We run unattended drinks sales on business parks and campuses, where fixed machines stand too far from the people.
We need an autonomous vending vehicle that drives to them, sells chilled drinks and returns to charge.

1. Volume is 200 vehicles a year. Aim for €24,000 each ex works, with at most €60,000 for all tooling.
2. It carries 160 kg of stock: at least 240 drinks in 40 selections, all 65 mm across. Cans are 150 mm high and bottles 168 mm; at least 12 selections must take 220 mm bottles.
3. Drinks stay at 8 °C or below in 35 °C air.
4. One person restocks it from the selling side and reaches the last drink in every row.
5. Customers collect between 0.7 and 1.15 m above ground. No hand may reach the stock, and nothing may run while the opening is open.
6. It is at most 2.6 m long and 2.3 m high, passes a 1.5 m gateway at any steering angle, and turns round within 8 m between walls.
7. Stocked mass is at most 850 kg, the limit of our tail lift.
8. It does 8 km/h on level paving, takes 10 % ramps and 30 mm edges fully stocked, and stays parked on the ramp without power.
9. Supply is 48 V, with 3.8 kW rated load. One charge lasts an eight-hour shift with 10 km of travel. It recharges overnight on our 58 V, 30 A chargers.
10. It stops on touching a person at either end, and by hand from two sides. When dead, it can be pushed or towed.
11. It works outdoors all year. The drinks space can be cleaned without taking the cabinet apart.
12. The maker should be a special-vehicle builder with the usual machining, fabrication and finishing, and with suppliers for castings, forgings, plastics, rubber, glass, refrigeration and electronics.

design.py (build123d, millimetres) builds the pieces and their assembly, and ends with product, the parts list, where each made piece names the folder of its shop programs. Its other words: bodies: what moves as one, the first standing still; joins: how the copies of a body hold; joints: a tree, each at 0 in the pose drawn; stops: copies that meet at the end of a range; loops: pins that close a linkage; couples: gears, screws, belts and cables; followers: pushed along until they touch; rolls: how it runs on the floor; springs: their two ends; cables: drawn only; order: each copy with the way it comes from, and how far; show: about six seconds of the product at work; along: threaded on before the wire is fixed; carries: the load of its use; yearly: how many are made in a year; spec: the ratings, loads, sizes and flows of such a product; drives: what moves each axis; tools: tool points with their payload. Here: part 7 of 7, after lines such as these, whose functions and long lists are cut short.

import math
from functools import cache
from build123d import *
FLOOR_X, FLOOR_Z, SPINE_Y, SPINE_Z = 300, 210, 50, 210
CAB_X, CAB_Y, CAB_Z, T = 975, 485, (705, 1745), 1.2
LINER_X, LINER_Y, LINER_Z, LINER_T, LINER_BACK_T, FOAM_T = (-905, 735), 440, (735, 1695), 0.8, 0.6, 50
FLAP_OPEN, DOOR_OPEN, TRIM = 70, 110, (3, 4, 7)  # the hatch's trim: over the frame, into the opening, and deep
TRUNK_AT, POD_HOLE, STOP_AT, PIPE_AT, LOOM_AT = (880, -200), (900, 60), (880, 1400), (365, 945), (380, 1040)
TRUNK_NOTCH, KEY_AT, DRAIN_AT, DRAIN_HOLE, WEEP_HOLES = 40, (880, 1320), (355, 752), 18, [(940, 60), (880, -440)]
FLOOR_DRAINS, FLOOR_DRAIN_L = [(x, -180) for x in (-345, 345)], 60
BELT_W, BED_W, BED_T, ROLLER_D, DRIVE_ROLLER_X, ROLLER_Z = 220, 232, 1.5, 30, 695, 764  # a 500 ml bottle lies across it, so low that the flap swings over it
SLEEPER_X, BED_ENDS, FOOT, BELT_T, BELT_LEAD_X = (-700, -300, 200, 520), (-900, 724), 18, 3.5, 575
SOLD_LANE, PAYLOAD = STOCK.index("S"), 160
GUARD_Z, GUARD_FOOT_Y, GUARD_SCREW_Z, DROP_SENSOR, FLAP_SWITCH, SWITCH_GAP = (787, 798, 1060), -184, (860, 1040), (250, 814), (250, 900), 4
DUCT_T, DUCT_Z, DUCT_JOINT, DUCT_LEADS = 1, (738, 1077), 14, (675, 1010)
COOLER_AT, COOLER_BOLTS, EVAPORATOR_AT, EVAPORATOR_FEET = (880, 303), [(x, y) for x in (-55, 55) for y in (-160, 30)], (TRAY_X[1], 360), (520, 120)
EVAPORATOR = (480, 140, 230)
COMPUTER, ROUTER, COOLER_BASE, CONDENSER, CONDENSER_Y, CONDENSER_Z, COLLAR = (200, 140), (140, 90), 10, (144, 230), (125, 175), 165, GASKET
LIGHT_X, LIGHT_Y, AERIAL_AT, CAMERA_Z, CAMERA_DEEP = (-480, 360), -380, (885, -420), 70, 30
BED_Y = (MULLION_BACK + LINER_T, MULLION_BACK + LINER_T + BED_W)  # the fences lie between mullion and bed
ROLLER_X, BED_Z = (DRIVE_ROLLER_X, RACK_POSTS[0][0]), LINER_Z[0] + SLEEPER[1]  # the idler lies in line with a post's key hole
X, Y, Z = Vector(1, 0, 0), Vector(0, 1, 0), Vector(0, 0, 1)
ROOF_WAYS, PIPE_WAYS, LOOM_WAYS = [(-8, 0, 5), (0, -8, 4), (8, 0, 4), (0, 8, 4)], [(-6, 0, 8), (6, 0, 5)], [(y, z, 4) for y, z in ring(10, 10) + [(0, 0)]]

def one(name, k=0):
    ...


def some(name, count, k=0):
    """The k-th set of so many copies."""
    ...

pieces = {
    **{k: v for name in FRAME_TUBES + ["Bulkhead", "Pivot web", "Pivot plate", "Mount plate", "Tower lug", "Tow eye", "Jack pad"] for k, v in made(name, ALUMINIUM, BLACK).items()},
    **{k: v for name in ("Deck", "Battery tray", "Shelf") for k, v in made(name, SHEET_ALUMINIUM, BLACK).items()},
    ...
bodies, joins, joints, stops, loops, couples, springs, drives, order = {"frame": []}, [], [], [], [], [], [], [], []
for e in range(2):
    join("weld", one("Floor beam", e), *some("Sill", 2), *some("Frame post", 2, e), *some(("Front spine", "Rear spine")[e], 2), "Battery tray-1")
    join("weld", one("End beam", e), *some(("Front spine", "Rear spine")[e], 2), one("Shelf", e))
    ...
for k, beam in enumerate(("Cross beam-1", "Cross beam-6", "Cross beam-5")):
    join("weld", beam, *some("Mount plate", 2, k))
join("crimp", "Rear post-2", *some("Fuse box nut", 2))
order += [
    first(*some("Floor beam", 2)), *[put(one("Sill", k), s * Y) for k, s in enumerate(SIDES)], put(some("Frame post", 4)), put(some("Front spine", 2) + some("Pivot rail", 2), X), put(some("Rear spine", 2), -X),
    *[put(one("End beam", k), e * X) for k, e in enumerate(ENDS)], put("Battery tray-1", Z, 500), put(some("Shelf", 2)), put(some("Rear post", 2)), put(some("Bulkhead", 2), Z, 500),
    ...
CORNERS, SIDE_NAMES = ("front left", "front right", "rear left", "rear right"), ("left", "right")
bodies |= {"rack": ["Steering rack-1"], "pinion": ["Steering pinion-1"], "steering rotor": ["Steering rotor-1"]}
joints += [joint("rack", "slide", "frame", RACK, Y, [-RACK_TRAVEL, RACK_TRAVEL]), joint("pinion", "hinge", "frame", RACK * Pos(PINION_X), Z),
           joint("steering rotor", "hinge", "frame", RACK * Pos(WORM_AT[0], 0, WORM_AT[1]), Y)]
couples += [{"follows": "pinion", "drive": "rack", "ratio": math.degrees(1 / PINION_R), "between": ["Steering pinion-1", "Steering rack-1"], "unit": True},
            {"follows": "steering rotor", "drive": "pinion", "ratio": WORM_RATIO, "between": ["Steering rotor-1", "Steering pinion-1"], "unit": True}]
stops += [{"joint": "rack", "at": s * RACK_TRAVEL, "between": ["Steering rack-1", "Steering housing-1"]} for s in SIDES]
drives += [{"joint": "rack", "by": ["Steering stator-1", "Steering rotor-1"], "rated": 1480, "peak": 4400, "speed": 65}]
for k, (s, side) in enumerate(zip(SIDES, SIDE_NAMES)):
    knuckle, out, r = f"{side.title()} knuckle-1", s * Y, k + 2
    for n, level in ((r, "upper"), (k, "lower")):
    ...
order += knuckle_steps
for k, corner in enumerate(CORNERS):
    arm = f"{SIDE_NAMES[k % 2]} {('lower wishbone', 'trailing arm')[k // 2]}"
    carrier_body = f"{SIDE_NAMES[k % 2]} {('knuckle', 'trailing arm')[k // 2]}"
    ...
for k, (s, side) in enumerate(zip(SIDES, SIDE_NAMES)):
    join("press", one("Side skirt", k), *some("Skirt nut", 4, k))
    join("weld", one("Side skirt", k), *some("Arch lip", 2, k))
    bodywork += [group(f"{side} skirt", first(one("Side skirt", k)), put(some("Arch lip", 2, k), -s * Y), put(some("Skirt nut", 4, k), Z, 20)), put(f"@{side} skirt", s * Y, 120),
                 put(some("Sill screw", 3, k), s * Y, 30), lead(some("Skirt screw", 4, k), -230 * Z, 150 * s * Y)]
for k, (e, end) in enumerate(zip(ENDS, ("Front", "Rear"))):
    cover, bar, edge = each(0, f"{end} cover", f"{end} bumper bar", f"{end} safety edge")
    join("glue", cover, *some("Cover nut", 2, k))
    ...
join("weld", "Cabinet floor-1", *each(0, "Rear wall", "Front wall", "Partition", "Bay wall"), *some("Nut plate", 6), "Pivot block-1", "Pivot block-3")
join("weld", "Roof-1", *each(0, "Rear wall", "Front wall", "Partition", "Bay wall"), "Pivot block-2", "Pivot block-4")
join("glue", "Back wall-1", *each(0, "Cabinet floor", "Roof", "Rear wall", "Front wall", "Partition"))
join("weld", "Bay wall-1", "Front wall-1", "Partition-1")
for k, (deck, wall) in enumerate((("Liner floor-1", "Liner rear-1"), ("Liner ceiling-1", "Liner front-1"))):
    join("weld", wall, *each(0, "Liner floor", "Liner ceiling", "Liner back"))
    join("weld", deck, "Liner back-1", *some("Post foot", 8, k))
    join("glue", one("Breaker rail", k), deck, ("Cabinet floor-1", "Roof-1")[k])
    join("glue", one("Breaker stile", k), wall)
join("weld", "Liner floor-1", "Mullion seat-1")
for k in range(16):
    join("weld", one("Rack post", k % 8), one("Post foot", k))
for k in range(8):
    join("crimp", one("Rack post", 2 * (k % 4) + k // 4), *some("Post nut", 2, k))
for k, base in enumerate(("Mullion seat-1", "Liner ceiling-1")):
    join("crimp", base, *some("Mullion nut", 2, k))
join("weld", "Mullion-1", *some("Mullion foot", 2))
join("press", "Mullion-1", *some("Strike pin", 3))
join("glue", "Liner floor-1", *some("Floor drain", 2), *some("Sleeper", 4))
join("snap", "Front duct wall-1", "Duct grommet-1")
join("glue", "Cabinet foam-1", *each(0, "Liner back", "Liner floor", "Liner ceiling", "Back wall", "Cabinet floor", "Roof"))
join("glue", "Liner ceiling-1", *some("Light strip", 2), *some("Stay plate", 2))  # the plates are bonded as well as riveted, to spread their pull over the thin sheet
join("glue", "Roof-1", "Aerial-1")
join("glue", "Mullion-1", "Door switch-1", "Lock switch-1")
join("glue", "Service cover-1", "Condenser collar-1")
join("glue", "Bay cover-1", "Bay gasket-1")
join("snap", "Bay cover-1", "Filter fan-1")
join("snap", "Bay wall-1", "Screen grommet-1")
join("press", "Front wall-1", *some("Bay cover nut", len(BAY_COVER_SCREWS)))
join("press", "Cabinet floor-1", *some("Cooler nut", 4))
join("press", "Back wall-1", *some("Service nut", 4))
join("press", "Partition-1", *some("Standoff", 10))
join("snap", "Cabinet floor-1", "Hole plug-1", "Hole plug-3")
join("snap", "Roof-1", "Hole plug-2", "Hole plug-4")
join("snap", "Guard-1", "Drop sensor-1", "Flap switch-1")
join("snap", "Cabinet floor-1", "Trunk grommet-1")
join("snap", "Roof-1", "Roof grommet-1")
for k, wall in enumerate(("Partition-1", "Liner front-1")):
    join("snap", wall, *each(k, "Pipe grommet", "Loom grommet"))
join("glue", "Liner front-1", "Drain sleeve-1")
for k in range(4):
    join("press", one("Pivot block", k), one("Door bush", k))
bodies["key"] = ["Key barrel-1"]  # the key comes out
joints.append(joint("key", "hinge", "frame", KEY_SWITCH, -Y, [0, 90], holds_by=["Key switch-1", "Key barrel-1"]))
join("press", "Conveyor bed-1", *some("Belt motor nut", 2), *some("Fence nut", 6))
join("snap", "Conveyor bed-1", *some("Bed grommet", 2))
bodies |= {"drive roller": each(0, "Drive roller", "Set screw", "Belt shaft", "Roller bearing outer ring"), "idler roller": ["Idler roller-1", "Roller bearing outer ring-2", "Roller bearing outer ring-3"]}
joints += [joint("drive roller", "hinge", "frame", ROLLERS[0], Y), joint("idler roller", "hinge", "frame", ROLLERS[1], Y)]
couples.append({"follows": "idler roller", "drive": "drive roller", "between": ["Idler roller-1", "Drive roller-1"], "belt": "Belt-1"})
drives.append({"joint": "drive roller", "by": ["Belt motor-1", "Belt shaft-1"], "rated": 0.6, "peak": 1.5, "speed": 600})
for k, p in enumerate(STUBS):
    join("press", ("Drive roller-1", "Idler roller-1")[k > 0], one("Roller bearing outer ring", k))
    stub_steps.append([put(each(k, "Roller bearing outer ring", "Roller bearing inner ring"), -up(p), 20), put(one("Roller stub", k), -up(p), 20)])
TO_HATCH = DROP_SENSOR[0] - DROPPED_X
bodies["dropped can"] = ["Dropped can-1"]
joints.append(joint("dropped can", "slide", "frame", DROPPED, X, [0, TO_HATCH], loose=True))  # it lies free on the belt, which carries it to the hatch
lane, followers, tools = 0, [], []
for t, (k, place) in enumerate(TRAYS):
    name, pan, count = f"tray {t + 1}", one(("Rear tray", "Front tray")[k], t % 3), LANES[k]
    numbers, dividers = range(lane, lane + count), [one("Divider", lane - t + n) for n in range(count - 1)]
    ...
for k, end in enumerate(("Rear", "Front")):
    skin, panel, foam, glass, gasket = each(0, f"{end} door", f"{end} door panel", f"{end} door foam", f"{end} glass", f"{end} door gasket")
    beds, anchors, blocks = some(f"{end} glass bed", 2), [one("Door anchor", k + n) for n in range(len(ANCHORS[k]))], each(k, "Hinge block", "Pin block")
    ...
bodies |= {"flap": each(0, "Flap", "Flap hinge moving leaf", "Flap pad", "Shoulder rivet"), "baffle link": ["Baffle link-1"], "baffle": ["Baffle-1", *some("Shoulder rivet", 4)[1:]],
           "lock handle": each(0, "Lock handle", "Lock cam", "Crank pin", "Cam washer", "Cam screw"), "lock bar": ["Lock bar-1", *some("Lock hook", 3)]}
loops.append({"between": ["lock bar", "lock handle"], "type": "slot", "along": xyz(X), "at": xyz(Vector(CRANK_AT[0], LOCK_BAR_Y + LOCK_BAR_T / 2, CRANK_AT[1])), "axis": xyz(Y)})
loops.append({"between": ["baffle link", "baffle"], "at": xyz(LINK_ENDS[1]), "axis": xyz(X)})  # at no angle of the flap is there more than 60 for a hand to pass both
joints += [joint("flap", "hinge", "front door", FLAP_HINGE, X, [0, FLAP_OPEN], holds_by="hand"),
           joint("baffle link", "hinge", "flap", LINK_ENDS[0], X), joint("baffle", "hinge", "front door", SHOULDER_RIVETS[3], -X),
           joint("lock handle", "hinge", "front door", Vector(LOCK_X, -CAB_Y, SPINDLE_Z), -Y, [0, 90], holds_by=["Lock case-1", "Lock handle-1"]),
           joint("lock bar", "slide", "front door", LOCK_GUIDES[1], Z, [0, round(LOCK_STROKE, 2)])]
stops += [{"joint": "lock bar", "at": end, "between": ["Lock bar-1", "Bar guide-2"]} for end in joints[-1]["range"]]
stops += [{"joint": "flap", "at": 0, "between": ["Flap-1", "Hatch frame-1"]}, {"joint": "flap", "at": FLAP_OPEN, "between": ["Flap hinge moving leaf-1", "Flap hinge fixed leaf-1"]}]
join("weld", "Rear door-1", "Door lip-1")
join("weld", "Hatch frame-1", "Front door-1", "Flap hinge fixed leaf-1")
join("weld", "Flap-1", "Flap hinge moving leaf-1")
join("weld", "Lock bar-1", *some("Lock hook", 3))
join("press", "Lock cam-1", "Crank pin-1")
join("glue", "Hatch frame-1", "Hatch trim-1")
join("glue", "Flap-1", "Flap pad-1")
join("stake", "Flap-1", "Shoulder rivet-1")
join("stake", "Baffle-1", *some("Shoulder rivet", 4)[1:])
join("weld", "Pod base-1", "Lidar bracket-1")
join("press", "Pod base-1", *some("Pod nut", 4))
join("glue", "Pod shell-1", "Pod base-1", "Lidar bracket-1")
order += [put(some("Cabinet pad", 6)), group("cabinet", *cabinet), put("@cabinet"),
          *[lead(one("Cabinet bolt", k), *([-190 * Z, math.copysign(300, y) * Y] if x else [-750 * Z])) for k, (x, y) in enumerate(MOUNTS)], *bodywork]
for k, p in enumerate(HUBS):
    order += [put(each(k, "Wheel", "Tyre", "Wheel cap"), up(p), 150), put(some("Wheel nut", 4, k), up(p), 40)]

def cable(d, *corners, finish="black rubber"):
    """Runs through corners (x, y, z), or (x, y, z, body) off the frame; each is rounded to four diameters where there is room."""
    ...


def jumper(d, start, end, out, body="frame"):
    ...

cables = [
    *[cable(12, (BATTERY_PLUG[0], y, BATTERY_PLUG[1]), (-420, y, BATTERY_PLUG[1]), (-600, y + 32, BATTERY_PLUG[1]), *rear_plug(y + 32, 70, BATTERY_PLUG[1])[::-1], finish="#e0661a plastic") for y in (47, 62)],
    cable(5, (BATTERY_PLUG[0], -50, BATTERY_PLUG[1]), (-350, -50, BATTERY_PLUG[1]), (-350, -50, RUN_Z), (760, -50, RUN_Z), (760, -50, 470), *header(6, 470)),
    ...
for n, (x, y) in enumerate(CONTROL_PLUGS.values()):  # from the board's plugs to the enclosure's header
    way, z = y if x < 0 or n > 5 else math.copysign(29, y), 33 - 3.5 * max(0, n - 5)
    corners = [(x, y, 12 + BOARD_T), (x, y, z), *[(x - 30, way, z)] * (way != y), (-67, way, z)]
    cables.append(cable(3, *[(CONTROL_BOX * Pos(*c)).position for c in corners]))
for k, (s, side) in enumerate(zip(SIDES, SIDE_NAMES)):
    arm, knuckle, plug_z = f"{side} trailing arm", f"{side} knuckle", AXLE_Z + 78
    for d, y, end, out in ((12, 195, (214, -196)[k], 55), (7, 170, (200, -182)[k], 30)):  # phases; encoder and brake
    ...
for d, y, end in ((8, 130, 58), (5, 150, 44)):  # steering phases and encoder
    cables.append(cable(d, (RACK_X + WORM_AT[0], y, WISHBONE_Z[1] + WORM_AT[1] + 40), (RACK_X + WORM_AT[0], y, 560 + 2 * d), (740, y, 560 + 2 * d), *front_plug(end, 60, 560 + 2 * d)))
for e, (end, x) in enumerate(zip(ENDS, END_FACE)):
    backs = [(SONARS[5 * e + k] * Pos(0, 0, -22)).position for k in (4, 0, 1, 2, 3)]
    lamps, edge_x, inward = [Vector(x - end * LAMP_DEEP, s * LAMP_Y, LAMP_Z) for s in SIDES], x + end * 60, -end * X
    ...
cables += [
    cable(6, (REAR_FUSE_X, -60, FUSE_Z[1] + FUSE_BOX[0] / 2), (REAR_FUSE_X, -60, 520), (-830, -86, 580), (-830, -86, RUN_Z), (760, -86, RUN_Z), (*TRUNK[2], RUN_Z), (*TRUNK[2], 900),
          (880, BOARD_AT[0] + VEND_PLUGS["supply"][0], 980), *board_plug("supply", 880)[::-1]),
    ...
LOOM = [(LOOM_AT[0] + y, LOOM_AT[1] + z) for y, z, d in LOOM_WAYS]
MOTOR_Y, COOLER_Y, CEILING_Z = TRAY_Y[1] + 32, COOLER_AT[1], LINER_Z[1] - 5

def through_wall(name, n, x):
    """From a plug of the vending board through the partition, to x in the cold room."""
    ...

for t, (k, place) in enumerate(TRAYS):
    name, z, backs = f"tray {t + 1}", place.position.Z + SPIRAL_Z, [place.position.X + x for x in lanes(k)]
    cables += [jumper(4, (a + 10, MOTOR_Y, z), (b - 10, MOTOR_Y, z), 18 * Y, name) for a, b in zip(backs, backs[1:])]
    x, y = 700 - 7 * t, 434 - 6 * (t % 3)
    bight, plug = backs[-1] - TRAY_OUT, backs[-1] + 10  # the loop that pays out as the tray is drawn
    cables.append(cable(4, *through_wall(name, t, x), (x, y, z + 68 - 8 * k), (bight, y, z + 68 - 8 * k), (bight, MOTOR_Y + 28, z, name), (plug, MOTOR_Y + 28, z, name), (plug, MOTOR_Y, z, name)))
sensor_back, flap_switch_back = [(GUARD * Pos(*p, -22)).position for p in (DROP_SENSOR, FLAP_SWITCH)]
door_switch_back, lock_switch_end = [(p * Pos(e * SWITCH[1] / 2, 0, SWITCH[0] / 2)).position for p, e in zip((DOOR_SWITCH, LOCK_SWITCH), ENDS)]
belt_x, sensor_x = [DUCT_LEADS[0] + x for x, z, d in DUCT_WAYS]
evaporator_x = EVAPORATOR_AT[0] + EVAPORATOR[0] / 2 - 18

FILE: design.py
cables += [
    cable(4, *through_wall("belt", 6, belt_x), (belt_x, 340, DUCT_LEADS[1]), (belt_x, 250, DUCT_LEADS[1]), (belt_x, 250, ROLLER_Z), (BELT_LEAD_X, 100, ROLLER_Z), (BELT_LEAD_X, BED_Y[0] - 15, ROLLER_Z), (ROLLER_X[0] - 92, BED_Y[0] - 15, ROLLER_Z)),
    cable(4, *through_wall("sensor", 7, sensor_x), (sensor_x, 340, DUCT_LEADS[1]), (sensor_x, 250, DUCT_LEADS[1]), (sensor_x, 250, DROP_SENSOR[1]), (DROP_SENSOR[0], 0, DROP_SENSOR[1]), sensor_back),
    jumper(4, sensor_back + 5 * Z, flap_switch_back, 30 * Y),
    cable(4, *through_wall("evaporator", 8, evaporator_x), (evaporator_x, LOOM[8][0], LINER_Z[0] + EVAPORATOR[2])),
    cable(4, *through_wall("lights", 9, 716), (716, 400, 1100), (716, 400, CEILING_Z), (698, 360, CEILING_Z), (698, LIGHT_Y, CEILING_Z), (LIGHT_X[1] + 320, LIGHT_Y, CEILING_Z)),
    cable(4, (LIGHT_X[1] - 320, LIGHT_Y, CEILING_Z), (LIGHT_X[0] + 320, LIGHT_Y, CEILING_Z)),
    cable(4, *through_wall("doors", 10, 710), (710, 410, 1100), (710, 410, CEILING_Z), (690, 360, CEILING_Z), (690, -350, CEILING_Z), (door_switch_back.X, -350, CEILING_Z), door_switch_back + 50 * Y, door_switch_back),
    cable(3, door_switch_back + 2 * X, door_switch_back + 2 * X + 20 * Y, lock_switch_end - 25 * X + 30 * Z, lock_switch_end - 25 * X, lock_switch_end),
    # Drain hoses, suction and liquid line
    *[cable(18, (x, y, LINER_Z[0] - FLOOR_DRAIN_L), (x, y, SPINE_Z - 25), finish="grey plastic") for x, y in FLOOR_DRAINS],
    cable(10, (EVAPORATOR_AT[0] + 240, *DRAIN_AT), (COOLER_AT[0], *DRAIN_AT), (COOLER_AT[0], DRAIN_AT[0], CAB_Z[0] + T + COOLER_BASE), finish="grey plastic"),
    cable(8, (EVAPORATOR_AT[0] + 240, PIPE_AT[0] + PIPE_WAYS[0][0], PIPE_AT[1]), (COOLER_AT[0], PIPE_AT[0] + PIPE_WAYS[0][0], PIPE_AT[1]), (COOLER_AT[0], COOLER_Y - 75, PIPE_AT[1]), (COOLER_AT[0], COOLER_Y - 75, CAB_Z[0] + T + 152), finish="copper"),
    cable(5, (EVAPORATOR_AT[0] + 240, PIPE_AT[0] + PIPE_WAYS[1][0], PIPE_AT[1]), (830, PIPE_AT[0] + PIPE_WAYS[1][0], PIPE_AT[1]), (830, COOLER_Y + CONDENSER_Y[0], PIPE_AT[1]), finish="copper")]

product = {
    "name": "Autonomous vending vehicle",
    "yearly": 200,
    "pieces": pieces,
    "bodies": bodies,
    "joins": joins,
    "joints": joints,
    "stops": stops,
    "loops": loops,
    "couples": couples,
    "followers": followers,
    "springs": springs,
    "rolls": {"along": [1, 0, 0], "wheels": [[f"{corner} wheel", one("Tyre", k)] for k, corner in enumerate(CORNERS)]},
    "drives": drives,
    "cables": cables,
    "order": order,
    "show": [{"move": {"roll": 900}, "seconds": 1.5}, {"move": {"rack": 50}, "seconds": 0.8}, {"move": {"rack": 0}, "seconds": 0.6}, {"light": True, "seconds": 0.3},
             {"move": {f"spiral {SOLD_LANE + 1}": 360}, "seconds": 1.5, "steady": True},
             {"move": {"drive roller": round(math.degrees(TO_HATCH / (ROLLER_D / 2 + BELT_T))), "dropped can": TO_HATCH}, "seconds": 1.2, "steady": True}, {"move": {"flap": FLAP_OPEN}, "seconds": 0.8}],
    "tools": tools,
    "carries": [{"on": some("Rear tray", 3) + some("Front tray", 3), "newtons": 10 * PAYLOAD}],
    "spec": {"grams": 540000, "volts": 48, "watts": 3800},
}
